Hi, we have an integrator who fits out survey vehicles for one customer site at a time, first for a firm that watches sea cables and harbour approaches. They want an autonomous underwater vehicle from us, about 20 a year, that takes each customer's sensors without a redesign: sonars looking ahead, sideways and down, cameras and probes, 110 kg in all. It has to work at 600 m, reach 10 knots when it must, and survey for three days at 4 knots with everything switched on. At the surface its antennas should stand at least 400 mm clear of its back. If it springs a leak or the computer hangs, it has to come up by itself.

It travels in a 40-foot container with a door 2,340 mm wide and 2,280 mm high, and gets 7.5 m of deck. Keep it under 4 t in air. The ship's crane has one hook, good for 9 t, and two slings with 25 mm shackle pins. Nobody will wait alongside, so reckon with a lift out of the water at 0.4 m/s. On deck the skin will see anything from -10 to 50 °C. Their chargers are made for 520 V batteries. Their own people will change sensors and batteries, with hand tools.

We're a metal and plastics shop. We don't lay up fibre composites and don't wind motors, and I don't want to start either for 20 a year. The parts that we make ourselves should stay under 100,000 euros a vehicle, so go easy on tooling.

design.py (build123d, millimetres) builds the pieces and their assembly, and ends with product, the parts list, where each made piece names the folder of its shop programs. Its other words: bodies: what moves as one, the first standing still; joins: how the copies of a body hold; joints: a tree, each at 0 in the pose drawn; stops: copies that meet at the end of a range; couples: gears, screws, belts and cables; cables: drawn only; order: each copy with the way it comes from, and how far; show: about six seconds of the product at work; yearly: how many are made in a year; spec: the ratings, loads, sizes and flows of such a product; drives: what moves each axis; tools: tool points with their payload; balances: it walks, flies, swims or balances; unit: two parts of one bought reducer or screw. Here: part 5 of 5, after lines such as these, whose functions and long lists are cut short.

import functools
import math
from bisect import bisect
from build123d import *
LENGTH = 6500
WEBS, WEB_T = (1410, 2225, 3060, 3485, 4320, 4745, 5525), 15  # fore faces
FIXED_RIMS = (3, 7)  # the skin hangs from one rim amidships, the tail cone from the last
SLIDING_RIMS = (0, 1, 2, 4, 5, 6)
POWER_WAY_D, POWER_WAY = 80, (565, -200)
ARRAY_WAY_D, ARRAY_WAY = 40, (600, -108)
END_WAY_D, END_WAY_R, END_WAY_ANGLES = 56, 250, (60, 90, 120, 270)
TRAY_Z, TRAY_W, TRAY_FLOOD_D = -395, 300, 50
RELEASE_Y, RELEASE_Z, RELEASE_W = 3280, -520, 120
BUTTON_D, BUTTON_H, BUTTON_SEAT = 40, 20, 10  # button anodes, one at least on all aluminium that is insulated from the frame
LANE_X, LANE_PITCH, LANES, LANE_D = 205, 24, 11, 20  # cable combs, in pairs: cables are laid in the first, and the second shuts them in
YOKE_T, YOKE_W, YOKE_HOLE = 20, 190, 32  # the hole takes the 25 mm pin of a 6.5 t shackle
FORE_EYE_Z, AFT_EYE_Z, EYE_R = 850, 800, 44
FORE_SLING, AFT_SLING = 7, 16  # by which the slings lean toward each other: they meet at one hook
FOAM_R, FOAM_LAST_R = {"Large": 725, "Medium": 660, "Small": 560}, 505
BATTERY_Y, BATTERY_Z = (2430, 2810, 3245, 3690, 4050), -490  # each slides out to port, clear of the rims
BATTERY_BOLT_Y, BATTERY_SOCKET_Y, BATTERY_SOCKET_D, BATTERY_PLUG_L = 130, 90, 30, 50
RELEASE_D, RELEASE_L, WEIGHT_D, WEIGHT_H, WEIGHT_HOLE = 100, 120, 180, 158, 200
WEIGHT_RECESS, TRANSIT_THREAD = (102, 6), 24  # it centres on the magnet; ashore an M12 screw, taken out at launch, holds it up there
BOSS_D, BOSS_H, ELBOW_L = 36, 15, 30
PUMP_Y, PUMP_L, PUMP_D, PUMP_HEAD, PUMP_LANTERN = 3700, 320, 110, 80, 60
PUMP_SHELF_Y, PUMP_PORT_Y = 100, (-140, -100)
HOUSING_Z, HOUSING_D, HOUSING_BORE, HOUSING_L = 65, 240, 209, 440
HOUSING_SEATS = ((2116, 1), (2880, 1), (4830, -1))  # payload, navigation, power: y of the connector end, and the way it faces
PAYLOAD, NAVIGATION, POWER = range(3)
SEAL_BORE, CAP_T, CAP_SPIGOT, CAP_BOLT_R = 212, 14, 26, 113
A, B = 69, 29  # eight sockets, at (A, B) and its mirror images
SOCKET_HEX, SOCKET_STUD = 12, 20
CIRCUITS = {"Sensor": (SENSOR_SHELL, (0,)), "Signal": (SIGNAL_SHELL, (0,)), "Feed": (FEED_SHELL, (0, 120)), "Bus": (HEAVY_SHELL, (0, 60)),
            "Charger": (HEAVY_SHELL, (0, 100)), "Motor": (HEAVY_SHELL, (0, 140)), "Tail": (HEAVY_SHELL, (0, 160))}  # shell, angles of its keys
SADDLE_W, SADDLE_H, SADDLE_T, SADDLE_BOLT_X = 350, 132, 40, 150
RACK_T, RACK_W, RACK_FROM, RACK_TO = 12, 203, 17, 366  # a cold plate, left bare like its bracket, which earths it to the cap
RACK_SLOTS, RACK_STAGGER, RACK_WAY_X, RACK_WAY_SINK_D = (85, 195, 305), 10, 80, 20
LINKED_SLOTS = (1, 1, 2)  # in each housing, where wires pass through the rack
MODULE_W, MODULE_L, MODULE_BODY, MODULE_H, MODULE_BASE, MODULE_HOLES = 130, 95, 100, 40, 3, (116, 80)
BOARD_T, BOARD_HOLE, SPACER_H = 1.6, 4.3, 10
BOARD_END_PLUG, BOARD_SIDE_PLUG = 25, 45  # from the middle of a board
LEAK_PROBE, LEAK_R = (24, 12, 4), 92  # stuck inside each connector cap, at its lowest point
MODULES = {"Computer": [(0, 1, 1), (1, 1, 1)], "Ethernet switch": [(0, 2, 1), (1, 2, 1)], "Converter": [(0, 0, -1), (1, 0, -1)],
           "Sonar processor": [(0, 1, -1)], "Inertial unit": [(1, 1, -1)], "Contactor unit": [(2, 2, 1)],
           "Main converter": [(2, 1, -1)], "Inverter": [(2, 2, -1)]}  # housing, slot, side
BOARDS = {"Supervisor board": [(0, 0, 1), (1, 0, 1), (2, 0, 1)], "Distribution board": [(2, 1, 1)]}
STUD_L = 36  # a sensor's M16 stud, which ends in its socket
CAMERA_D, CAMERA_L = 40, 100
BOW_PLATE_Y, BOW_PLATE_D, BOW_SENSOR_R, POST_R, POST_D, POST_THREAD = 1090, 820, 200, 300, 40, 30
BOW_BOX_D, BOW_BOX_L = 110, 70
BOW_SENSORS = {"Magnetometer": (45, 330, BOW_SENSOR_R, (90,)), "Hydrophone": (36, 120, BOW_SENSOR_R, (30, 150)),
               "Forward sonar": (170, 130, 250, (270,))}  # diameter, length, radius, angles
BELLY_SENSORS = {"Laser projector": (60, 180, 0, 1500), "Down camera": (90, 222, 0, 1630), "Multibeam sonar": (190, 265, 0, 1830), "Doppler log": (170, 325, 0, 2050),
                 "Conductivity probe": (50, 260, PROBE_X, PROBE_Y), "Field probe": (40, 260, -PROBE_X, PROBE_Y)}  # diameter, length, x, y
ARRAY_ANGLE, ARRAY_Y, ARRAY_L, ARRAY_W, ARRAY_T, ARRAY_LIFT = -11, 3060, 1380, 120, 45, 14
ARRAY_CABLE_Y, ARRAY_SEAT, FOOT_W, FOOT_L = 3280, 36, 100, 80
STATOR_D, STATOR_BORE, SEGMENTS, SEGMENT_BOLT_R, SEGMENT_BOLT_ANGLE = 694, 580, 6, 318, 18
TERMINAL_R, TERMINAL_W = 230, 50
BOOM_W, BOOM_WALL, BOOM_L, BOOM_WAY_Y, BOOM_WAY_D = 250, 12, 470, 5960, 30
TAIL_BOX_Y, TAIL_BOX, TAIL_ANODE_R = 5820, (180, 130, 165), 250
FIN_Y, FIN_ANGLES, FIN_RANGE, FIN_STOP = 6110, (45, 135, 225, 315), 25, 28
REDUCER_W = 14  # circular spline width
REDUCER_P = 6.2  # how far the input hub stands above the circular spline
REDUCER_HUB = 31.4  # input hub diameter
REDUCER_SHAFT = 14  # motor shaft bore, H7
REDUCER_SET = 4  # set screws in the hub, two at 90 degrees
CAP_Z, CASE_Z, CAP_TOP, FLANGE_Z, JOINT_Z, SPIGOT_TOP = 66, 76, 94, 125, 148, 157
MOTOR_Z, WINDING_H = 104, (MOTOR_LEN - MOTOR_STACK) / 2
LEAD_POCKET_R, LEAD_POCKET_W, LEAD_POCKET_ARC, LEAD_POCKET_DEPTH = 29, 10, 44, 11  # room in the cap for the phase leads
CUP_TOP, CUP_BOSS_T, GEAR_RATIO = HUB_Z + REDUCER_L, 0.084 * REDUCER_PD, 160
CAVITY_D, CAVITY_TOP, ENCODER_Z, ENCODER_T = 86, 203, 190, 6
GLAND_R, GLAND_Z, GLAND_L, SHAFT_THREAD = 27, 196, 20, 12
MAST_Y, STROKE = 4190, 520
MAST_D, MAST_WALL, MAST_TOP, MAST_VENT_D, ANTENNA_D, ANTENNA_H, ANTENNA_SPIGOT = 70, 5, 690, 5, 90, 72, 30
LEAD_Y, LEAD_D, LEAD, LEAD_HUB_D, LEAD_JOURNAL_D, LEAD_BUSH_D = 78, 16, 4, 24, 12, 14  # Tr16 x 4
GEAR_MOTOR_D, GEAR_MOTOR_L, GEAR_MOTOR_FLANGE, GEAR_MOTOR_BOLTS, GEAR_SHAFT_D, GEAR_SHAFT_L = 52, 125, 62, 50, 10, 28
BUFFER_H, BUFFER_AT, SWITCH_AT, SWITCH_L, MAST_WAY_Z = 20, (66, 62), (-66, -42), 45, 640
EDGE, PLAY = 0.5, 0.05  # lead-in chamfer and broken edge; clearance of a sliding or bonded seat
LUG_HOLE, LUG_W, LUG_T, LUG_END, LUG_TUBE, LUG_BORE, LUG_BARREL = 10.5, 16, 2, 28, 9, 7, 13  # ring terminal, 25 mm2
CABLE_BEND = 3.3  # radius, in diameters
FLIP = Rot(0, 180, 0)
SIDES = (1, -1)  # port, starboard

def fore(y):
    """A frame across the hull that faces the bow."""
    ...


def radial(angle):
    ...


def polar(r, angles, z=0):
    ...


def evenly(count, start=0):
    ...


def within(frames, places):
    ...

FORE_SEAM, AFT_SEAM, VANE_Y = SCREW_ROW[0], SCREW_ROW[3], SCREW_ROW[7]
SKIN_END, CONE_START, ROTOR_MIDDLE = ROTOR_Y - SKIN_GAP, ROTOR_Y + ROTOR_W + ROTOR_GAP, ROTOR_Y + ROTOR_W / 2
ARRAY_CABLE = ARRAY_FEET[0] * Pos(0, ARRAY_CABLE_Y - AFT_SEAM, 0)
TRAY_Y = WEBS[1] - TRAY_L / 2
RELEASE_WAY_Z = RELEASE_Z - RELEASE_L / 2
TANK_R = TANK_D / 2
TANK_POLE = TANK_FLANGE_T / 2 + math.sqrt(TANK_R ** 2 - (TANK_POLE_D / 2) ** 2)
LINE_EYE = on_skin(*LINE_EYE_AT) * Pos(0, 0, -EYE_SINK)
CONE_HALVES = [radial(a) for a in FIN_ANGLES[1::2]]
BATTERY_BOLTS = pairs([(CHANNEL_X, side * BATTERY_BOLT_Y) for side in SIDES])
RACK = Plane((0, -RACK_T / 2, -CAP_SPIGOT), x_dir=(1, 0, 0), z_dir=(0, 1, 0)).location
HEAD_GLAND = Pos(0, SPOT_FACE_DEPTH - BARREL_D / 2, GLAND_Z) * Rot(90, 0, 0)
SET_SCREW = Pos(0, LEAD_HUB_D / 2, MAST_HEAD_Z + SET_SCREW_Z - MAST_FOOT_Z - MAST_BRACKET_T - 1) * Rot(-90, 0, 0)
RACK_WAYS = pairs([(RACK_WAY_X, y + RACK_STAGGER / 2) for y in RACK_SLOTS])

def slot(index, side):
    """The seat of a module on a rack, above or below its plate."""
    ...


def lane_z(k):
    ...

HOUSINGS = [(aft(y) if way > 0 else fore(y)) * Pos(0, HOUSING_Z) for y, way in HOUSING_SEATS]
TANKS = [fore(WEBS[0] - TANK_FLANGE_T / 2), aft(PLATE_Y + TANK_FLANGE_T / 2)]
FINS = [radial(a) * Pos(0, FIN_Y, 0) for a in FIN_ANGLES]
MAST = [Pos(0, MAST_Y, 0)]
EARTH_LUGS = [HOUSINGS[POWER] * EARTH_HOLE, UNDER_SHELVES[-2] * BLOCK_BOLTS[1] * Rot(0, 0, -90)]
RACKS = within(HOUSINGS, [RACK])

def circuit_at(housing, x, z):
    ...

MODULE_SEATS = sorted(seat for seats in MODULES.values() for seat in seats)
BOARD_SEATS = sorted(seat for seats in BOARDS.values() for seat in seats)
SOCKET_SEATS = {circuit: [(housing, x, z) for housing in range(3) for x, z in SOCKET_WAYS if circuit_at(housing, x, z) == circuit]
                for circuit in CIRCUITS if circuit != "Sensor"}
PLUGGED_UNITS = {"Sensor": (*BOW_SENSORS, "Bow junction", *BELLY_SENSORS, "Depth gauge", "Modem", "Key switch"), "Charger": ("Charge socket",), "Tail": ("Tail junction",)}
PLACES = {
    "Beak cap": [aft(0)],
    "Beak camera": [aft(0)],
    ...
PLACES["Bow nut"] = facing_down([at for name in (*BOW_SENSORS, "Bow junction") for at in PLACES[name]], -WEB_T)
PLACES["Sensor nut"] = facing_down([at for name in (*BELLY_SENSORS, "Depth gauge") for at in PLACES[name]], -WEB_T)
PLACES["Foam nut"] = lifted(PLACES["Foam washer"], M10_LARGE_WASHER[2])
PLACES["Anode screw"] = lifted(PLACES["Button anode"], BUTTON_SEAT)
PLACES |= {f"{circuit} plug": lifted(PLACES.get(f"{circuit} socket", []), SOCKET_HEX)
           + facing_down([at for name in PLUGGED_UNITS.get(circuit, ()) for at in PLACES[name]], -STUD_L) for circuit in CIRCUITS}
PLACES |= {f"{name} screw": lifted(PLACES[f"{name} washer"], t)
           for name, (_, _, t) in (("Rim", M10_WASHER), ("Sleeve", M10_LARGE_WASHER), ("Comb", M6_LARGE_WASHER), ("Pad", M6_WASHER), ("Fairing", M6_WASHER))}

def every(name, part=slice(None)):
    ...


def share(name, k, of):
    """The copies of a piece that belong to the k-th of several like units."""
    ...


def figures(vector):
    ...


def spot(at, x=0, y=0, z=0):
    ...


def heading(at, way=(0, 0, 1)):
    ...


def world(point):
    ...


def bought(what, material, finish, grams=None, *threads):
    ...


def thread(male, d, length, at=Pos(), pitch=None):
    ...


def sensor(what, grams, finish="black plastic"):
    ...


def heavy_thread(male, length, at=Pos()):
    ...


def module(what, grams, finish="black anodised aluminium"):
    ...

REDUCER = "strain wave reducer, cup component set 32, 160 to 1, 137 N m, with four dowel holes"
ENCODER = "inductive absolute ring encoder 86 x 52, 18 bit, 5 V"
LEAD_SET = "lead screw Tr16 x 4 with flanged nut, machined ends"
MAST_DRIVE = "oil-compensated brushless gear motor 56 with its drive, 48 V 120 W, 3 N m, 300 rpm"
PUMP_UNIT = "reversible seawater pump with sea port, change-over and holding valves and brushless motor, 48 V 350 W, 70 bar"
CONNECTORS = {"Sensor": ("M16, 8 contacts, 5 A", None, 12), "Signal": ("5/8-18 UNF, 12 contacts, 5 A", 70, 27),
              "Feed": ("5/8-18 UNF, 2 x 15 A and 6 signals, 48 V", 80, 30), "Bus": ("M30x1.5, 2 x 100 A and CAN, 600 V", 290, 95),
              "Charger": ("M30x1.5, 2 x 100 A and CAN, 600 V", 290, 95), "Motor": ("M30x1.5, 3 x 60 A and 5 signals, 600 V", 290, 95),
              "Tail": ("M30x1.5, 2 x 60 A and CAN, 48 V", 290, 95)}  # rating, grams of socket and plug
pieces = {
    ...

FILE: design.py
    "Wave generator": bought(REDUCER, "bearing steel", "bright steel", 267,
                             *(thread(False, REDUCER_SET, (REDUCER_HUB - REDUCER_SHAFT) / 2, Rot(0, 0, a) * Pos(REDUCER_HUB / 2, 0, REDUCER_W + REDUCER_P / 2) * Rot(0, 90, 0))
                               for a in (0, -90))),
    "Encoder stator": bought(ENCODER, "FR4", "green plastic", 36),
    "Encoder rotor": bought(ENCODER, "FR4", "green plastic", 36),
    "Lead screw": bought(LEAD_SET, "stainless steel 316", "stainless steel", 900, thread(False, 5, 7, SET_SCREW)),
    "Lead nut": bought(LEAD_SET, "phosphor bronze", "bronze", 210),
    "Mast motor": bought(MAST_DRIVE, "titanium grade 2", "black anodised aluminium", 1150),
    "Mast motor shaft": bought(MAST_DRIVE, "stainless steel 316", "stainless steel", 35),
    "Trim pump": bought(PUMP_UNIT, "titanium grade 2", "#1f4e8c paint", 11500),
    "Trim pump shaft": bought(PUMP_UNIT, "stainless steel 316", "stainless steel", 500),
    "Limit switch": bought("subsea inductive proximity switch M12x1, 24 V, 4 mm on any metal", "stainless steel 316", "stainless steel", 30, thread(True, 12, SWITCH_L, Pos(0, 0, SWITCH_L), 1)),

    "Battery": bought("pressure-tolerant lithium-ion battery 520 V 46 Ah, cased, with fuse, isolator, protection and thermistors", "HDPE", "#24282c plastic", 250000,
                      *(thread(False, 12, 26, at) for at in within(BATTERY_BOLTS, [FLIP]))),
    "Battery plug": bought("wet-mate right-angle plug with locking sleeve, 2 x 100 A and CAN, 600 V", "rubber CR", "#d9631e rubber", 260),
    **{f"{circuit} socket": bought(f"wet-mate bulkhead socket {CONNECTORS[circuit][0]}, with face seal, keyed for the {circuit.lower()} lead", "stainless steel 316", "stainless steel",
                                   CONNECTORS[circuit][1], thread(True, d, SOCKET_STUD, pitch=pitch)) for circuit in SOCKET_SEATS for d, pitch in [CIRCUITS[circuit][0][0]]},
    **{f"{circuit} plug": bought(f"wet-mate inline plug for socket {rating}, with locking sleeve, keyed for the {circuit.lower()} lead", "rubber CR",
                                 "#d9631e rubber" if "600 V" in rating else "black rubber", grams) for circuit, (rating, _, grams) in CONNECTORS.items()},
    "Penetrator": bought("penetrator M12x1.5 for oil-filled hose, with face seal", "stainless steel 316", "stainless steel", 28, thread(True, 12, 8, pitch=1.5)),
    "Release magnet": bought("permanent holding magnet with release coil, own cell, dive timer and arming pressure switch, 24 V 30 W, 3000 N, potted",
                             "stainless steel 430", "stainless steel", 6500,
                             thread(True, 16, WEB_T, Pos(0, 0, WEB_T)), thread(False, 12, TRANSIT_THREAD, Pos(0, 0, -RELEASE_L) * FLIP)),
    "Trim weight": bought("coated lead trim weight, 20 kg", "lead", "dark grey paint", 20000),
    "Anode": bought("bolt-on zinc anode 260 x 70 x 30", "zinc", "zinc", 3600),
    "Button anode": bought(f"bolt-on zinc anode {BUTTON_D} x {BUTTON_H}", "zinc", "zinc", 170),
    "Computer": module("fanless embedded computer, 24 V 30 W", 700),
    "Ethernet switch": module("embedded Ethernet switch, 8 ports, 24 V 5 W", 350, "#1f4e8c paint"),
    "Converter": module("DC converter 48 V to 24 V, 400 W, with digital inputs", 700, "aluminium"),
    "Sonar processor": module("sonar transceiver and processor, 24 V 60 W", 800),
    "Inertial unit": module("fibre-optic inertial navigation unit, 24 V 12 W", 900, "#d9a21e paint"),
    "Contactor unit": module("main and charge contactors 750 V 100 A with fuses, precharge and insulation monitor", 1100, "#b3261e paint"),
    "Main converter": module("DC converter 520 V to 48 V, 3000 W, with two fused outputs and standby output 24 V 2 A", 950, "aluminium"),
    "Inverter": module("three-phase inverter 520 V, 50 A peak, with safe torque off", 950),
    "Beak camera": bought("subsea camera with lamp, 24 V 8 W, 1000 m", "titanium grade 2", "black plastic", 320),
    "Side array": bought("synthetic aperture sonar array 1380 x 120, 1000 m", "polyurethane", "#15171a plastic", 14000),
    "Antenna": bought("mast head with satellite, radio and GNSS antennas and camera, 1000 m", "polyurethane", "#2b3239 plastic", 850),
    "Magnetometer": sensor("fluxgate magnetometer", 900),
    "Hydrophone": sensor("hydrophone with preamplifier", 300),
    "Conductivity probe": sensor("conductivity and temperature probe", 700),
    "Field probe": sensor("electric field probe", 500),
    "Forward sonar": sensor("forward-looking sonar, 24 V 35 W", 5200),
    "Laser projector": sensor("line laser projector, 24 V 10 W", 1100),
    "Down camera": sensor("stills camera with strobe, 24 V 20 W", 2700),
    "Multibeam sonar": sensor("multibeam echo sounder, 24 V 50 W", 12500),
    "Doppler log": sensor("Doppler velocity log, 24 V 12 W", 11000),
    "Depth gauge": sensor("pressure gauge 100 bar, 24 V, 4 to 20 mA", 350),
    "Modem": sensor("acoustic modem, 24 V 60 W", 4500),
    "Beacon": sensor("recovery flasher with its own cell", 90, "#2b3239 plastic"),
    "Key switch": sensor("magnetic key switch, 24 V 3 A", 80, "#2b3239 plastic"),
    "Charge socket": bought("wet-mate charging socket with dummy plug, 2 x 100 A and CAN, 600 V, 1000 m, M30x1.5 stud", "titanium grade 2", "#d9631e rubber", 750,
                            heavy_thread(True, STUD_L)),
    "Bow junction": sensor("potted junction box, 8 ways", 1100),
    "Tail junction": bought("oil-filled junction box with four pressure-tolerant servo drives, 48 V 15 A peak, and compensator, 1000 m, M30x1.5 stud",
                            "titanium grade 2", "black plastic", 5500, heavy_thread(True, STUD_L)),
}


def joined(kind, name, *hosts):
    """Joins each copy of a piece to its share of the copies of each host."""
    copies = every(name)
    return [[copy, every(host)[n * len(every(host)) // len(copies)], kind] for host in hosts for n, copy in enumerate(copies)]


def plug_hosts(circuit):
    """What each plug of a circuit is pushed onto."""
    return [copy for name in [f"{circuit} socket"] * (circuit in SOCKET_SEATS) + list(PLUGGED_UNITS.get(circuit, ())) for copy in every(name)]


CONNECTOR_CAPS = every("Connector cap") + every("Power cap")

joins = [
    # TIG fillet welds
    *([rail, f"Web {k}-1", "weld"] for rail in every("Rail") for k in range(1, 8)),
    *([rail, f"Web {k}-1", "weld"] for rail in every("Battery rail") for k in range(2, 6)),
    *([strut, f"Web {k}-1", "weld"] for strut in every("Yoke strut") for k in range(3, 7)),
    *([shelf, rail, "weld"] for shelf in every("Shelf") for rail in every("Rail")),
    *joined("weld", "Battery rail", "Release plate"),
    *joined("weld", "Sensor tray", "Web 1", "Web 2"),
    *joined("weld", "Yoke brace", "Aft yoke"),
    *joined("weld", "Tail boom", "Tail bulkhead"),
    *joined("weld", "Tank half", "Tank flange"),
    *([boss, half, "weld"] for boss, half in zip(every("Tank boss"), [f"Tank half-{n}" for n in (2, 1, 4, 3)])),
    # Epoxy
    *joined("glue", "Beak cap", "Bow fairing"),
    *joined("glue", "Beak camera", "Beak cap"),
    *joined("glue", "Sonar window", "Bow fairing"),
    *joined("glue", "Magnet ring", "Rotor ring"),
    *joined("glue", "Runner", "Rotor ring"),
    *joined("glue", "Motor stack", "Actuator case"),
    *joined("glue", "Motor rotor", "Motor shaft"),
    *joined("glue", "Encoder stator", "Actuator head"),
    *joined("glue", "Encoder rotor", "Fin stock"),
    *joined("glue", "Mast tube", "Mast carriage"),
    *joined("glue", "Antenna", "Mast tube"),
    # Retaining compound: the outer rings set where their shaft holds them
    *([ring, f"Actuator {'case' if n % 2 else 'cap'}-{n // 2 + 1}", "glue"] for n, ring in enumerate(every("Bearing outer ring"))),
    *joined("glue", "Needle bearing", "Actuator head"),
    # Self-adhesive
    *([probe, cap, "glue"] for probe, cap in zip(every("Leak probe"), CONNECTOR_CAPS)),
    *joined("glue", "Strap liner", "Strap"),
    # Press fits
    *joined("press", "Bearing inner ring", "Motor shaft"),
    *joined("press", "Stock bearing inner ring", "Fin stock"),
    *joined("press", "Needle race", "Fin stock"),
    *joined("press", "Cup pin", "Fin stock"),
    *joined("press", "Segment pin", "Side plate"),
    *joined("press", "Saddle pin", "Saddle"),
    *joined("press", "Shaft seal", "Actuator head"),
    *joined("press", "Fin pin", "Fin stock"),
    *joined("press", "Stop pin", "Fin"),
    *joined("press", "Lead bush", "Mast foot"),
    # Knurled inserts, which are melted in
    *joined("press", "Insert", "Tail cap"),
    *joined("press", "Cone insert", "Tail cone half"),
    *([insert, f"{'Fore' if at.position.Y < AFT_SEAM else 'Aft'} top {'port' if at.position.X > 0 else 'starboard'}-1", "press"]
      for insert, at in zip(every("Cover insert"), PLACES["Cover insert"])),
    # Rubber plugs; their screwed locking sleeves aren't drawn
    *([plug, host, "press"] for circuit in CIRCUITS for plug, host in zip(every(f"{circuit} plug"), plug_hosts(circuit))),
    *joined("press", "Battery plug", "Battery"),
    # Clips, straps and the drop weight
    *joined("snap", "Grommet", "Rack"),
    *joined("snap", "Circlip", "Fin stock"),
    *joined("snap", "Bearing circlip", "Fin stock"),
    *joined("snap", "Bore circlip", "Actuator head"),
    *joined("snap", "Guide circlip", "Guide bush"),
    *joined("clamp", "Strap liner", "Housing tube"),
    *joined("magnet", "Drop weight", "Release magnet"),
]

FIN_PIECES = ("Fin stock", "Fin", "Fin pin", "Stop pin", "Flexspline", "Cup screw", "Cup pin", "Encoder rotor", "Circlip", "Bearing circlip",
              "Stock bearing inner ring", "Needle race")
FIN_ROTOR_PIECES = ("Motor shaft", "Motor rotor", "Bearing inner ring", "Wave generator", "Key", "End washer", "End screw")
ON_TAIL, ON_ROTOR = slice(6, 8), slice(8, 10)  # of the button anodes
FIN_NAMES = ("upper port fin", "upper starboard fin", "lower starboard fin", "lower port fin")


def body(names, k=0, of=1):
    return [copy for name in names for copy in every(name, share(name, k, of))]


def joint(name, at, kind="hinge", way=(0, 0, 1), **more):
    return {"name": name, "type": kind, "on": "hull", "moves": name, "at": world(at.position), "axis": heading(at, way), **more}


# ---------------------------------------------------------------- Cables
def cable(d, finish, *points, on_mast=0):
    """Straight runs through the points, with each corner bent round; the last marks may ride on the mast."""
    points = [Vector(p) for p in points]
    ways = [(b - a).normalized() for a, b in zip(points, points[1:])]
    marks = [(points[0], ways[0])]
    for corner, a, b in zip(points[1:], ways, ways[1:]):
        back = CABLE_BEND * d * math.tan(math.radians(a.get_angle(b)) / 2)
        marks += [(corner - a * back, a), (corner + b * back, b)]
    marks.append((points[-1], ways[-1]))
    return {"d": d, "finish": finish, "through": [["mast" if n >= len(marks) - on_mast else "hull", world(p), figures(way)] for n, (p, way) in enumerate(marks)]}


WIRE_LIFT, BOARD_TOP, BUS_Y = 32, RACK_T + SPACER_H + BOARD_T, 4260
MAINS, SIGNAL, EARTH, HOSE, PIPE = "#d9631e rubber", "black rubber", "#7fae2e rubber", "#2f6fb5 plastic", "stainless steel"


def plug_length(circuit):
    return CIRCUITS[circuit][0][-1]


def lead(housing, x, z, reach, dz=0):
    """From a plug straight out to where its cable turns; two cables that share a plug lie dz above and below its middle."""
    y, way = HOUSING_SEATS[housing]
    end = y + way * (CAP_T + SOCKET_HEX + plug_length(circuit_at(housing, x, z)))
    return [(x, end, HOUSING_Z + z + dz), (x, end + way * reach, HOUSING_Z + z + dz)]


def laid(housing, x, z, reach, lane, to_y, dz=0):
    """From a plug into a lane of the combs on its side, and along it."""
    start = lead(housing, x, z, reach, dz)
    return start + [(math.copysign(LANE_X, x), y, lane_z(lane)) for y in (start[1][1], to_y)]


def stud(name, clear, n=0, circuit="Sensor"):
    """Up to the plug on a unit's stud, along its axis."""
    return [spot(PLACES[name][n], z=-STUD_L - plug_length(circuit) - away) for away in (clear, 0)]


def under_shelves(name, x, z, reach, lane, turn_y, housing=PAYLOAD, past=SADDLE_BOLT_X):
    return laid(housing, x, z, reach, lane, turn_y) + [(math.copysign(past, x), turn_y, -250)] + stud(name, 77)


def end_way(angle, y, r=END_WAY_R):
    return (r * math.cos(math.radians(angle)), y, r * math.sin(math.radians(angle)))


def array_cable(side):
    x, z = ARRAY_WAY
    back = [Vector(side * p.X, p.Y, p.Z) for p in (spot(ARRAY_CABLE, z=-200), spot(ARRAY_CABLE, z=ARRAY_LIFT))]
    return cable(10, SIGNAL, *laid(PAYLOAD, side * A, -B, 125, 4, 2100), (side * SADDLE_BOLT_X, 2100, z), (side * x, 2100, z), (side * x, ARRAY_CABLE_Y - 90, z), *back)


def switch_lead(n, dz, *bends):
    """Both share a plug and a lane, one above the other."""
    tail = [spot(PLACES["Limit switch"][n], z=SWITCH_L + away) for away in (25 + 30 * n, 0)]
    way = [(x, 4040, z) for x, z in bends] + [(bends[-1][0] if bends else -LANE_X, 4040, tail[0].Z)]
    return cable(4, SIGNAL, *(Vector(p) + Vector(0, 0, dz) for p in laid(NAVIGATION, -B, -A, 40, 2, 4040)), *way, *tail)


def probe_lead(name, side):
    """Through the first web to the bow junction."""
    way = [(side * 14, y, -END_WAY_R) for y in (1450, 1300)]
    return cable(7, SIGNAL, *stud(name, 77)[::-1], *way, end_way(270 + side * 30, BOW_BOX_Y, BOW_BOX_D / 2))


def stator_link(angle):
    r, y = TERMINAL_R + 15, ROTOR_MIDDLE
    ends = [spot(radial(a), -side * TERMINAL_W / 2, y, r) for a, side in ((angle, 1), (angle + 60, -1))]
    return cable(12, MAINS, ends[0], end_way(angle + 30, y, r / math.cos(math.radians(30))), ends[1])

def rack_wire(housing, x, z, index, d=3, dx=0):
    """From the back of a socket to the module or board in a slot on its side of the rack; a thick one comes in aslant."""
    x, side = dx - x * HOUSING_SEATS[housing][1], 1 if z > 0 else -1
    board = (housing, index, side) in BOARD_SEATS
    along = spot(RACK * slot(index, side)).Z
    top = side * (RACK_T / 2 + (SPACER_H + BOARD_T if board else MODULE_H))
    inward = math.copysign(BOARD_SIDE_PLUG if board else MODULE_BODY / 2, x)
    ends = [(x, top, along)] if abs(z) == A else [(inward, z, along)] + [(inward, top, along)] * board
    return cable(d, MAINS if d > 3 else SIGNAL, *(spot(HOUSINGS[housing], *p) for p in [(x, z, CAP_T - SOCKET_STUD), (x, z, along + 20 * (d > 3)), *ends]))


def on_rack(housing, d, *points):
    """A wire through points in a rack's own frame."""
    return cable(d, MAINS if d > 3 else SIGNAL, *(spot(RACKS[housing], *p) for p in points))


def from_socket(x, z, to_y):
    """Along a rack from the back of a socket, in the rack's frame."""
    return [(x, y, RACK_T / 2 + z) for y in (SOCKET_STUD - CAP_T - CAP_SPIGOT, to_y)]


def up_to_board(way, under, over, x, y, dy=0):
    """From under a rack, through one of its ways, to a terminal of a board."""
    at = RACK_WAYS[way].position
    return [(at.X, at.Y + dy, under), (at.X, at.Y + dy, over), (x, y, over), (x, y, BOARD_TOP)]


def rack_link(housing, index, side, *start):
    """Through the rack, between the modules on its two sides."""
    y, over = RACK_SLOTS[index] + RACK_STAGGER / 2, RACK_T + WIRE_LIFT
    start = start or [(MODULE_BODY / 2, y)]
    way = [(x, along, over) for x, along in start] + [(RACK_WAY_X, y, over), (RACK_WAY_X, y, -WIRE_LIFT), (MODULE_BODY / 2, y, -WIRE_LIFT)]
    return on_rack(housing, 6.5, *((side * x, y, z) for x, y, z in way))


def rack_bridge(housing, index, side, d):
    """Over the modules or boards of two neighbouring slots."""
    ends = [(RACK_SLOTS[k], SPACER_H + BOARD_T if (housing, k, side) in BOARD_SEATS else MODULE_H) for k in (index, index + 1)]
    seat = RACKS[housing] * slot(0, side) * Pos(0, -RACK_SLOTS[0])
    start, end = ends[0][0] + BOARD_END_PLUG, ends[1][0] - BOARD_END_PLUG
    return cable(d, SIGNAL, *(spot(seat, 0, y, z) for y, z in ((start, ends[0][1]), (start, 75), (end, 75), (end, ends[1][1]))))


def leak_lead(housing):
    """From the probe, between cap and rack, to the supervisor."""
    near, plug, over = -CAP_SPIGOT - 13, spot(RACK * slot(0, 1), 0, -BOARD_END_PLUG, SPACER_H + BOARD_T), 48
    round_the_cap = [(at.position.X, at.position.Y, near) for at in polar(LEAK_R, (-90, -50, -10, 28))]
    way = [(0, -LEAK_R, -CAP_SPIGOT - LEAK_PROBE[2]), *round_the_cap, (0, over, near), (0, over, plug.Z), plug]
    return cable(2.5, SIGNAL, *(spot(HOUSINGS[housing], *p) for p in way))


BOX_FACE = TAIL_BOX_Y + TAIL_BOX[1] / 2 - FIN_Y
BOW_BOX_Y = BOW_PLATE_Y + WEB_T + BOW_BOX_L - 15
PLUG_Y = BATTERY_SOCKET_Y + BATTERY_PLUG_L / 2
EARTH_ENDS = [spot(lug, LUG_END - LUG_BARREL + 2, 0, LUG_TUBE / 2 + PLAY) for lug in EARTH_LUGS]

# Each cable has all the cores of its circuit, out and back, and a CAN or Ethernet pair; it is drawn as one
#   In the power housing the heavy cores are drawn one by one: 16 mm2 (7.5 across), 10 mm2 (6.5) and 4 mm2 (4).
# 520 V rail, insulated from the frame: five fused batteries in parallel, by the battery links and bus (2 x 16 mm2; 32 A at full power)
#   to the contactor unit. Behind its main contactors, fuses feed the inverter (63 A; 50 A peak by the motor feed and stator links,
#   3 x 6 mm2, to the ring motor and its Hall sensors) and the main converter (10 A). The charge socket has its own lead, 63 A fuse
#   and contactor, and is dead until a charger answers on CAN. An earth lead bonds the power cap, and so the rack, to the frame.
# 48 V rail: main converter, 60 A. One output (35 A, 2 x 6 mm2 and CAN) runs to the tail junction, whose four drives reach the fin motors,
#   Hall sensors and encoders through the oil-filled hoses. The other (25 A) feeds the distribution board and its fused branches:
#   navigation housing 5 A, payload housing 9 A, and 10 A for trim pump and mast motor, which have their own drives.
# 24 V rails: one converter in each of these two housings, 16 A; the payload's load is 260 W of its 400. The main converter's
#   standby output, 2 A, fed from ahead of the contactors, serves the power housing's supervisor and their coils.
# Stop circuit: the key switch and the power housing's supervisor are in series with the contactors' coils, which cut every drive.
#   One alarm core, in both feed cables, joins the three supervisors: a leak in any housing, excess depth or a watchdog timeout pulls it low.
#   The navigation housing's supervisor then lets the release magnet's hold line go dead, as any loss of power does, and the magnet
#   drops the weight from its own cell, but only when deeper than 3 m. The payload housing's supervisor switches the laser.
cables = [
    *(cable(18, MAINS, (POWER_WAY[0], a + PLUG_Y, POWER_WAY[1]), (POWER_WAY[0], b - PLUG_Y, POWER_WAY[1])) for a, b in zip(BATTERY_Y, BATTERY_Y[1:])),
    cable(18, MAINS, *laid(POWER, B, A, 90, 0, BUS_Y), (LANE_X, BUS_Y, POWER_WAY[1]), (POWER_WAY[0], BUS_Y, POWER_WAY[1]), (POWER_WAY[0], BATTERY_Y[-1] + PLUG_Y, POWER_WAY[1])),
    cable(18, MAINS, *stud("Charge socket", 67, circuit="Charger")[::-1], *lead(POWER, -B, A, 147)[::-1]),
    cable(LUG_BORE, EARTH, EARTH_ENDS[0], *((x, EARTH_ENDS[0].Y, z) for x, z in ((110, HOUSING_Z), (110, -30), (EARTH_ENDS[1].X, EARTH_ENDS[1].Z))), EARTH_ENDS[1]),
    cable(18, MAINS, *laid(POWER, B, -A, 125, 7, 5300), end_way(60, 5450), end_way(60, ROTOR_MIDDLE - TERMINAL_W / 2)),
    *(stator_link(a) for a in evenly(SEGMENTS, 60)[:-1]),
    cable(12, MAINS, *laid(POWER, A, B, 55, 5, 3010), *lead(NAVIGATION, A, -B, 59)[::-1]),
    cable(12, MAINS, *laid(POWER, A, -B, 55, 3, 2290), *lead(PAYLOAD, B, -A, 103)[::-1]),
    cable(16, SIGNAL, *laid(POWER, -B, -A, 100, 2, 5290), end_way(90, 5440), end_way(90, TAIL_BOX_Y), end_way(65, TAIL_BOX_Y, 310),
          *stud("Tail junction", 89, circuit="Tail")),
    cable(10, SIGNAL, *lead(POWER, -A, B, 260, 6), (0, 4499, MAST_WAY_Z), (0, MAST_Y + LEAD_Y + GEAR_MOTOR_D / 2, MAST_WAY_Z)),
    cable(10, SIGNAL, *laid(POWER, -A, B, 55, 5, 3930, -6), (0, 3930, 0), (0, PUMP_Y + PUMP_L / 2, 0)),
    cable(8, SIGNAL, *lead(POWER, -A, -B, 200), (60, 4559, 330), (60, 4410, 330), (60, 4410, 510), *stud("Key switch", 138)),  # slack, to lift the hatch
    cable(8, SIGNAL, *lead(NAVIGATION, B, A, 79), (0, 3030, RELEASE_WAY_Z), (0, RELEASE_Y - RELEASE_D / 2, RELEASE_WAY_Z)),
    cable(6, SIGNAL, *laid(NAVIGATION, A, B, 35, 10, 3900), (0, 3900, 300), (0, 4060, 300), (0, 4060, -75), (0, MAST_Y, -75), (0, MAST_Y, MAST_TOP - ANTENNA_SPIGOT), on_mast=5),
    cable(8, SIGNAL, *under_shelves("Doppler log", B, -A, 40, 0, 2135, NAVIGATION)),
    cable(10, SIGNAL, *laid(NAVIGATION, -A, B, 59, 5, 2290), *lead(PAYLOAD, -A, B, 103)[::-1]),
    cable(8, SIGNAL, *lead(NAVIGATION, -A, -B, 80), *stud("Depth gauge", 738)),
    cable(10, SIGNAL, *lead(NAVIGATION, -B, A, 44), (0, 2995, 330), *stud("Modem", 162)),
    switch_lead(0, -3),
    switch_lead(1, 3, (SWITCH_AT[0], 200)),
    cable(14, SIGNAL, *laid(PAYLOAD, A, B, 150, 7, 1620), end_way(60, 1500), end_way(60, BOW_BOX_Y), end_way(60, BOW_BOX_Y, BOW_BOX_D / 2)),
    *(array_cable(side) for side in SIDES),
    cable(10, SIGNAL, *under_shelves("Multibeam sonar", -B, -A, 103, 0, 1900)),
    cable(8, SIGNAL, *under_shelves("Down camera", -B, A, 150, 7, 1680)),
    cable(8, SIGNAL, *under_shelves("Laser projector", B, A, 80, 2, 1570, past=50)),
    *(cable(7, SIGNAL, *stud(name, 37, n)[::-1], end_way(a, BOW_BOX_Y, BOW_BOX_D / 2)) for name, (*_, angles) in BOW_SENSORS.items() for n, a in enumerate(angles)),
    probe_lead("Conductivity probe", 1),
    probe_lead("Field probe", -1),
    cable(7, SIGNAL, (0, CAMERA_L, 0), stud("Bow junction", 0)[1]),
    *(cable(12, PIPE, spot(elbow, ELBOW_L, 0, ELBOW_L / 2), (LANE_X, spot(elbow, z=ELBOW_L / 2).Y, 0), (LANE_X, PUMP_Y + y, 0), (PUMP_D / 2 + 15, PUMP_Y + y, 0))
      for elbow, y in zip(PLACES["Hose elbow"], PUMP_PORT_Y)),  # tube 12 x 2
    *(cable(8, HOSE, spot(tank, z=12 - TANK_POLE - BOSS_H), spot(tank, z=-30), spot(tank, 0, 12 - TANK_R, -30)) for tank in TANKS),  # dip hoses
    *(cable(d, finish, *(spot(fin, 0, y, z) for y, z in way)) for fin in FINS for d, finish, way in (
        (8, HOSE, [(-GLAND_R, CAP_Z - GLAND_L), (-GLAND_R, 14), (BOX_FACE, 14)]),
        (8, HOSE, [(HEAD_GLAND.position.Y - GLAND_L, GLAND_Z), (BOOM_WAY_Y - FIN_Y, GLAND_Z), (BOOM_WAY_Y - FIN_Y, 36), (BOX_FACE, 36)]),
        (4, MAINS, [(-GLAND_R, CAP_Z + 8), (-LEAD_POCKET_R, CAP_TOP - LEAD_POCKET_DEPTH + 1)]))),
    *(rack_wire(PAYLOAD, *wire) for wire in ((B, A, 0), (A, B, 2), (A, -B, 1), (B, -A, 0, 6), (-A, B, 2), (-A, -B, 1), (-B, A, 1), (-B, -A, 1))),
    *(rack_wire(NAVIGATION, *wire) for wire in ((A, -B, 0, 6), (B, A, 0), (A, B, 1), (B, -A, 1), (-A, B, 2), (-B, A, 1), (-B, -A, 0))),
    on_rack(NAVIGATION, 3, *from_socket(A, -B, 50), *up_to_board(0, RACK_T / 2 - B, 52, B, RACK_SLOTS[0])),  # depth gauge
    *(rack_wire(POWER, side * B, A, 2, 7.5, dx) for side in SIDES for dx in (-4.5, 4.5)),  # bus and charge lead
    rack_wire(POWER, B, -A, 2, 12),  # motor feed
    rack_wire(POWER, -B, -A, 1, 11),  # tail feed
    rack_link(POWER, 1, 1, (MODULE_BODY / 2, 275), (RACK_WAY_X, 275)),  # 520 V to the main converter
    *(on_rack(POWER, 4, (-MODULE_BODY / 2, RACK_WAYS[3].position.Y + dy, -18), *up_to_board(3, -18, 56, -dy, RACK_SLOTS[1] + BOARD_END_PLUG, dy)) for dy in (-2.3, 2.3)),  # 48 V
    *(on_rack(POWER, 6, *from_socket(side * A, B, 110), *((side * BOARD_SIDE_PLUG, RACK_SLOTS[1], z) for z in (56, BOARD_TOP))) for side in SIDES),  # navigation feed; pump and mast
    on_rack(POWER, 6, *from_socket(A, -B, 40), *up_to_board(0, RACK_T / 2 - B, 56, 0, RACK_SLOTS[1] - BOARD_END_PLUG)),  # payload feed
    on_rack(POWER, 3, *from_socket(-A, -B, 50), *up_to_board(1, RACK_T / 2 - B, 52, 3, RACK_SLOTS[0] + BOARD_END_PLUG, -2.3)),  # key switch
    on_rack(POWER, 3, (-MODULE_BODY / 2, 170, -13), (-RACK_WAY_X, 170, -13), *up_to_board(1, -13, 46, -3, RACK_SLOTS[0] + BOARD_END_PLUG, 2.3)),  # standby
    on_rack(POWER, 3, *((-B, y, z) for y, z in ((88, BOARD_TOP), (88, 62), (240, 62), (RACK_SLOTS[2] - MODULE_L / 2, 42)))),  # contactors' coils
    *(rack_link(housing, index, side) for housing, index in enumerate(LINKED_SLOTS) for side in SIDES),
    *(rack_bridge(housing, *bridge) for housing in (PAYLOAD, NAVIGATION) for bridge in ((0, 1, 4), (1, 1, 6.5), (0, -1, 6.5))),
    rack_bridge(POWER, 1, -1, 4),  # CAN
    *(leak_lead(housing) for housing in range(3)),
]


# ---------------------------------------------------------------- Order of assembly
TO_BOW, TO_STERN, ABOVE, BELOW, PORT, STARBOARD = (0, -1, 0), (0, 1, 0), (0, 0, 1), (0, 0, -1), (1, 0, 0), (-1, 0, 0)


def put(name, travel=100, part=slice(None), own=(0, 0, 1), way=None, singly=False, with_=()):
    """Steps that bring copies in along an axis of their own, or from a way of the hull."""
    steps = {}
    for n, (copy, at) in list(enumerate(zip(every(name), PLACES[name])))[part]:
        direction = figures(Vector(way).normalized()) if way else heading(at, own)
        step = steps.setdefault((*direction, n * singly), {"put": [], "from": direction, "travel": travel})
        step["put"] += [copy] + [every(other)[n] for other in with_]
    return list(steps.values())


def from_the_side(name, part, travel=120):
    """Screws between two webs come in across the hull, then along their own axis."""
    steps = {}
    for copy, at in list(zip(every(name), PLACES[name]))[part]:
        across = Vector(at.position.X, 0, at.position.Z).normalized()
        path = [figures(Vector(heading(at)) * travel), figures(across * 700)]
        steps.setdefault(str(path), {"put": [], "path": path})["put"].append(copy)
    return list(steps.values())


def first(*copies):
    return [{"put": list(copies)}]


def sprung(name, part):
    return [{"put": every(name, part), "in_place": "opened"}]


def unit(name, steps, way, travel):
    return [{"group": name, "steps": steps}, {"put": ["@" + name], "from": figures(way), "travel": travel}]


def one(n):
    return slice(n, n + 1)


def plug_in(*hosts):
    return [step for circuit in CIRCUITS for n, copy in enumerate(plug_hosts(circuit)) if copy.rsplit("-", 1)[0] in hosts for step in put(f"{circuit} plug", 40, one(n))]


def protect(part):
    return put("Button anode", 40, part) + put("Anode screw", 40, part)


def rim_steps(k):
    """A sliding rim's halves come with their sleeves."""
    if k in FIXED_RIMS:
        return put(f"Rim half {k + 1}", 900, own=PORT)
    return [step for n, side in enumerate((PORT, STARBOARD)) for sleeves in [share("Rim sleeve", 2 * SLIDING_RIMS.index(k) + n, 2 * len(SLIDING_RIMS))]
            for step in unit(f"rim {k + 1}.{n + 1}", [*first(f"Rim half {k + 1}-{n + 1}"), *put("Rim sleeve", part=sleeves)], side, 900)]


def housing_steps(k):
    out, blind = heading(HOUSINGS[k]), heading(HOUSINGS[k], BELOW)
    seats = [[n for n, seat in enumerate(listed) if seat[0] == k] for listed in (MODULE_SEATS, BOARD_SEATS)]
    module_screws, board_screws = (slice(4 * found[0], 4 * found[-1] + 4) for found in seats)
    rack = [*first(CONNECTOR_CAPS[k]), *(step for circuit, listed in SOCKET_SEATS.items() for n, seat in enumerate(listed) if seat[0] == k for step in put(f"{circuit} socket", part=one(n))),
            *sprung("Housing O-ring", share("Housing O-ring", 2 * k, 6)), *protect(one(k)),
            *put("Leak probe", part=one(k)), *put("Rack bracket", 100, one(k), (0, 1, 0)), *put("Rack screw", 100, slice(4 * k, 4 * k + 2)),
            *put("Rack", 100, one(k), (0, 1, 0)), *put("Rack screw", 100, slice(4 * k + 2, 4 * k + 4)),
            *put("Grommet", 60, share("Grommet", k, 3)), *put("Board spacer", part=board_screws),
            *(step for name, listed in (MODULES | BOARDS).items() for n, seat in enumerate(listed) if seat[0] == k for step in put(name, 150, one(n))),
            *put("Module screw", 150, module_screws), *put("Board screw", 150, board_screws)]
    cap = [*first(f"Blind cap-{k + 1}"), *sprung("Housing O-ring", share("Housing O-ring", 2 * k + 1, 6)), *put("Vacuum plug", part=one(k)), *protect(one(3 + k))]
    return unit(f"housing {k + 1}", [*first(f"Housing tube-{k + 1}"), *unit(f"rack {k + 1}", rack, out, 450), *put("Housing screw", part=share("Housing screw", 2 * k, 6)),
                                     *put("Rack wedge", 400, share("Rack wedge", k, 3), (0, 1, 0)), *put("Wedge screw", part=share("Wedge screw", k, 3)),
                                     *unit(f"blind end {k + 1}", cap, blind, 60), *put("Housing screw", part=share("Housing screw", 2 * k + 1, 6))], ABOVE, 1000)


def tank_steps(k):
    both = share("Tank half", k, 2)
    return unit(f"tank {k + 1}", [*first(f"Tank flange-{k + 1}"), *put("Tank half", 50, both, BELOW), *put("Tank boss", 50, both), *put("Tank plug", part=one(k)),
                                  *put("Hose elbow", part=one(k))], heading(TANKS[k]), 300)


def actuator_steps(k):
    def its(name, travel=100, own=ABOVE, **more):
        return put(name, travel, share(name, k, 4), own, **more)
    n, out, inward = k + 1, heading(FINS[k]), heading(FINS[k], BELOW)
    shaft = [*first(f"Motor shaft-{n}"), *its("Motor rotor", own=BELOW), *put("Bearing outer ring", 40, one(2 * k), BELOW, with_=["Bearing inner ring"]),
             *put("Bearing outer ring", 40, one(2 * k + 1), with_=["Bearing inner ring"]), *its("Key", 40)]
    cap = [*first(f"Actuator cap-{n}"), *sprung("Cap O-ring", one(k)), *put("Penetrator", part=one(2 * k))]
    stock = [*first(f"Fin stock-{n}"), *its("Stock bearing outer ring", 300, with_=["Stock bearing inner ring"]), *its("Bearing circlip", 300)]
    head = [*first(f"Actuator head-{n}"), *put("Penetrator", part=one(2 * k + 1)), *unit(f"stock {n}", stock, inward, 400), *its("Bore circlip"),
            *its("Encoder stator", own=BELOW), *its("Encoder rotor", own=BELOW), *its("Cup pin"), *its("Flexspline"), *its("Cup screw"),
            *its("Needle bearing", 200, with_=["Needle race"]), *its("Circlip", 250), *its("Shaft seal", 200)]
    return unit(f"actuator {n}", [
        *first(f"Actuator case-{n}"), *its("Motor stack", with_=["Motor windings", "Motor leads"]),
        *unit(f"motor shaft {n}", shaft, inward, 100), *unit(f"actuator cap {n}", cap, inward, 50), *its("Case screw"), *its("Wave generator", own=BELOW), *its("End washer"),
        *its("End screw"), *its("Circular spline", own=BELOW), *its("Spline screw"), *sprung("Case O-ring", one(k)), *unit(f"head {n}", head, out, 60), *its("Head screw", 400)],
        out, 400) + its("Flange screw", 400)


def plate_steps(k):
    return [*first(f"Side plate-{k + 1}"), *(step for name in ("Segment pin", "Bearing pad", "Pad sleeve", "Pad washer", "Pad screw") for step in put(name, part=share(name, k, 2)))]


MAST_STEPS = [
    *first("Mast foot-1"), *put("Lead bush"), *put("Buffer", part=slice(2)), *put("Limit switch", part=one(0)), *put("Switch nut", part=one(0)), *put("Guide rod"),
    *unit("carriage", [*first("Mast carriage-1"), *put("Guide bush"), *put("Guide circlip"), *put("Lead nut", with_=["Lead screw"]), *put("Lead nut screw", 700),
                       *put("Mast tube", 700)], ABOVE, 700),
    *unit("mast top", [*first("Mast head bracket-1"), *put("Mast bush"), *put("Bush screw"), *put("Buffer", part=slice(2, 4)), *put("Limit switch", part=one(1)),
                       *put("Switch nut", part=one(1))], ABOVE, 200),
    *put("Mast motor", 200, with_=["Mast motor shaft"]), *put("Mast motor screw", 200), *put("Set screw"), *put("Antenna"),
]

order = [
    *first(*every("Rail")), *put("Web 4", 2200), *put("Web 3", 1800), *put("Battery rail", 3000, way=TO_BOW), *put("Release plate", 400, way=BELOW),
    *put("Web 2", 900), *put("Web 5", 1300, way=TO_STERN), *put("Shelf", 1000, slice(6, 8), way=ABOVE), *put("Yoke strut", 2600, way=TO_STERN),
    *put("Web 6", 900, way=TO_STERN), *put("Sensor tray", 500, way=BELOW), *put("Web 1"), *put("Web 7", way=TO_STERN), *put("Shelf", 1000, slice(6), way=ABOVE),
    *put("Fore yoke", 500, way=ABOVE), *unit("aft yoke", [*first("Aft yoke-1"), *put("Yoke brace", way=TO_BOW)], ABOVE, 500), *put("Yoke screw"), *put("Yoke nut"),
    *put("Cable comb", 900, slice(10), way=ABOVE), *tank_steps(0), *tank_steps(1), *put("Tank screw", 300),
    *put("Trim pump", 1000, with_=["Trim pump shaft"]), *put("Pump screw", 1000), *put("Saddle", 1000, way=ABOVE), *from_the_side("Saddle screw", slice(None)), *put("Saddle pin", 1000),
    *(step for k in range(3) for step in housing_steps(k)),
    *(step for k in range(6) for step in unit(f"strap {k + 1}", [*first(f"Strap-{k + 1}"), *put("Strap liner", 200, one(k), way=BELOW)], ABOVE, 1000)),
    *put("Strap screw", 1000), *put("Earth lug", 40), *put("Earth screw", 40), *plug_in(*(f"{circuit} socket" for circuit in SOCKET_SEATS)),
    *put("Trim weight", 100), *put("Anode", 100), *put("Weight screw", 150),
    *unit("mast", MAST_STEPS, ABOVE, 1000), *put("Mast screw"),
    *put("Modem bracket", 500, way=ABOVE), *put("Bracket screw", 200), *put("Modem", 400), *put("Modem nut"),
    *(step for name in (*BELLY_SENSORS, "Depth gauge") for step in put(name, 400)), *put("Sensor nut", 60), *put("Charge socket"), *put("Charge nut", 60),
    *plug_in(*BELLY_SENSORS, "Depth gauge", "Modem", "Charge socket"),
    *put("Release magnet", 400, way=BELOW), *put("Battery", 1300, way=PORT), *put("Battery screw", 400), *put("Battery plug", 400),
    *put("Bow post", 300), *put("Post screw", part=slice(4)), *put("Eye arm", way=TO_BOW), *put("Arm screw"),
    *unit("bow sensors", [*first("Bow plate-1"), *(step for name in (*BOW_SENSORS, "Bow junction") for step in put(name)), *put("Bow nut"),
                          *plug_in(*BOW_SENSORS, "Bow junction")], TO_BOW, 400),
    *put("Post screw", 400, slice(4, 8)),
    *put("Cable comb", 60, slice(10, 20), STARBOARD), *put("Comb washer"), *put("Comb screw"),  # once the cables are laid
    *(step for size in FOAM_R for step in put(f"{size} foam stud", 450) + put(f"{size} foam block", 800, own=PORT, singly=True)),
    *put("Foam washer"), *put("Foam nut"),
    *(step for end in ("Fore", "Middle", "Aft") for step in put(f"{end} keel block", 800, way=BELOW, singly=True)),
    *put("Keel rod", 1600), *put("Tie washer", 60), *put("Tie nut", 60),
    *(step for k in range(7) for step in rim_steps(k)),
    *from_the_side("Rim washer", slice(8), 20), *from_the_side("Rim screw", slice(8), 77),
    *from_the_side("Sleeve washer", slice(None), 20), *from_the_side("Sleeve screw", slice(None), 87),
    *unit("ring motor", [*plate_steps(0), *put("Stator segment", 150), *put("Segment screw", part=slice(12)),
                         *unit("rotor", [*first("Rotor ring-1"), *put("Magnet ring"), *put("Runner", own=BELOW), *protect(ON_ROTOR)], TO_STERN, 200),
                         *unit("aft plate", plate_steps(1), TO_STERN, 100), *put("Segment screw", part=slice(12, 24))], TO_STERN, 300),
    *from_the_side("Mount screw", slice(6)),
    *unit("tail frame", [*first("Tail bulkhead-1"), *put("Tail boom", way=TO_STERN),
                         {"put": ["Tail junction-1"], "path": [figures(Vector(heading(PLACES["Tail junction"][0])) * (STUD_L + 22)), [0, 500, 0]]},
                         *put("Tail junction nut"), *plug_in("Tail junction"), *protect(ON_TAIL),
                         *(step for k in range(4) for step in actuator_steps(k))], TO_STERN, 100),
    *put("Mount screw", part=slice(6, 12)), *rim_steps(7), *put("Rim washer", part=slice(8, 16)), *put("Rim screw", part=slice(8, 16)),
    *put("Side port", 500, way=PORT), *put("Side starboard", 500, way=STARBOARD),
    *(step for level, z in (("top", 1), ("belly", -1)) for end in ("Fore", "Aft") for side, x in (("port", 1), ("starboard", -1))
      for step in put(f"{end} {level} {side}", 900, way=BELOW if (end, level) == ("Fore", "belly") else (x, 0, z))),
    *unit("bow", [*first("Bow fairing-1"), {"put": ["Sonar window-1"], "path": [[0, 0, 25], [0, 1100, 0]]},
                  *unit("beak", [*first("Beak cap-1"), *put("Beak camera")], TO_BOW, 150)], TO_BOW, 1400),
    *put("Line eye"), *put("Skin screw"), *put("Cover insert"), *put("Dorsal fairing", 300),
    *unit("hatch", [*first("Hatch-1"), *put("Beacon"), *put("Key switch"), *put("Hatch nut"), *plug_in("Key switch")], ABOVE, 300), *put("Cover screw", 200),
    *put("Fore array foot"), *put("Aft array foot"), *put("Side array"), *put("Array screw"),
    *unit("tail cone", [*first("Tail cone half-1"), *unit("tail cap", [*first("Tail cap-1"), *put("Insert")], heading(CONE_HALVES[1]), 600),
                        *put("Tail cap screw", part=slice(2))], heading(CONE_HALVES[0]), 600),
    *put("Tail cone half", 600, one(1)), *put("Tail cap screw", part=slice(2, 4)), *put("Vane"), *put("Vane screw", 400),
    *put("Cone insert"), *put("Fin fairing", 400), *put("Fairing washer", 300), *put("Fairing screw", 300),
    *(step for k in range(4) for step in unit(f"fin {k + 1}", [*first(f"Fin-{k + 1}"), *put("Stop pin", 50, share("Stop pin", k, 4), BELOW)], heading(FINS[k]), 250)),
    *put("Fin pin"), *put("Blade"), *put("Blade screw", 300), *put("Drop weight", 200, way=BELOW),
]

product = {
    "name": "Greyshark Bravo autonomous underwater vehicle",
    "yearly": 20,
    "pieces": pieces,
    "bodies": {
        "hull": every("Rail"),
        "propulsor": body(("Rotor ring", "Magnet ring", "Runner", "Blade", "Blade screw")) + every("Button anode", ON_ROTOR) + every("Anode screw", ON_ROTOR),
        **{name: body(FIN_PIECES, k, 4) for k, name in enumerate(FIN_NAMES)},
        **{name + " motor": body(FIN_ROTOR_PIECES, k, 4) for k, name in enumerate(FIN_NAMES)},
        "mast": body(("Mast carriage", "Guide bush", "Guide circlip", "Mast tube", "Antenna", "Lead nut", "Lead nut screw")),
        "mast screw": body(("Lead screw", "Set screw", "Mast motor shaft")),
        "trim pump": every("Trim pump shaft"),
    },
    "joins": joins,
    "joints": [
        joint("propulsor", fore(ROTOR_MIDDLE)),
        *(joint(name, fin * Pos(0, 0, CAVITY_TOP), range=[-FIN_RANGE, FIN_RANGE]) for name, fin in zip(FIN_NAMES, FINS)),
        *(joint(name + " motor", fin * Pos(0, 0, MOTOR_Z)) for name, fin in zip(FIN_NAMES, FINS)),
        joint("mast", MAST[0], "slide", range=[0, STROKE]),
        joint("mast screw", PLACES["Lead screw"][0]),
        joint("trim pump", PLACES["Trim pump shaft"][0]),
    ],
    "stops": [{"joint": "mast", "at": 0, "between": ["Mast carriage-1", "Buffer-1"]}, {"joint": "mast", "at": STROKE, "between": ["Mast carriage-1", "Buffer-3"]}],
    "couples": [
        *({"follows": name + " motor", "drive": name, "ratio": -GEAR_RATIO, "between": [f"Wave generator-{k + 1}", f"Flexspline-{k + 1}"], "unit": True}
          for k, name in enumerate(FIN_NAMES)),
        {"follows": "mast screw", "drive": "mast", "ratio": -360 / LEAD, "between": ["Lead screw-1", "Lead nut-1"], "unit": True},
    ],
    "drives": [
        {"joint": "propulsor", "by": ["Stator segment-1", "Magnet ring-1"], "rated": 700, "peak": 1050, "speed": 1080},
        *({"joint": name, "by": [f"Motor stack-{k + 1}", f"Motor rotor-{k + 1}"], "rated": 130, "peak": 235, "speed": 30} for k, name in enumerate(FIN_NAMES)),
        {"joint": "mast", "by": ["Mast motor-1", "Mast motor shaft-1"], "rated": 600, "peak": 1200, "speed": 20},
        {"joint": "trim pump", "by": ["Trim pump-1", "Trim pump shaft-1"], "rated": 2, "peak": 5, "speed": 9000},
    ],
    "tools": [{"on": "Sensor tray-1", "at": world((0, TRAY_Y, TRAY_Z)), "payload_kg": 110}],
    "balances": True,
    "cables": cables,
    "order": order,
    "show": [
        {"move": {"propulsor": 360, **dict(zip(FIN_NAMES, (-20, 20, 20, -20)))}, "seconds": 1.5, "steady": True},
        {"move": {"propulsor": 720, **dict(zip(FIN_NAMES, (-25, -25, 25, 25)))}, "seconds": 1.5, "steady": True},
        {"move": {"propulsor": 1080, "trim pump": 720, **dict(zip(FIN_NAMES, (20, -20, -20, 20)))}, "seconds": 1.5, "steady": True},
        {"move": {"propulsor": 1260, "mast": STROKE, **dict.fromkeys(FIN_NAMES, 0)}, "seconds": 2},
    ],
    "spec": {"grams": 3500000, "size": [LENGTH, None, None], "volts": 520,
             "loads": [{"on": "Fore yoke-1", "newtons": 60500, "way": heading(Rot(-FORE_SLING, 0, 0)), "at": world((0, WEBS[2] + WEB_T + YOKE_T / 2, FORE_EYE_Z))},  # lifted out, still flooded
                       {"on": "Aft yoke-1", "newtons": 14600, "way": heading(Rot(AFT_SLING, 0, 0)), "at": world((0, WEBS[5] - YOKE_T / 2, AFT_EYE_Z))},
                       {"on": "Line eye-1", "newtons": 7000, "way": figures(Vector(0, -1, 1).normalized()), "at": world(spot(LINE_EYE, z=30))},
                       {"on": "Fin-1", "newtons": 2000, "way": heading(FINS[0], PORT), "at": world(spot(FINS[0], 0, 50, 545))},  # stalled at 10 knots
                       {"joint": "propulsor", "newton_metres": 700}]},
}
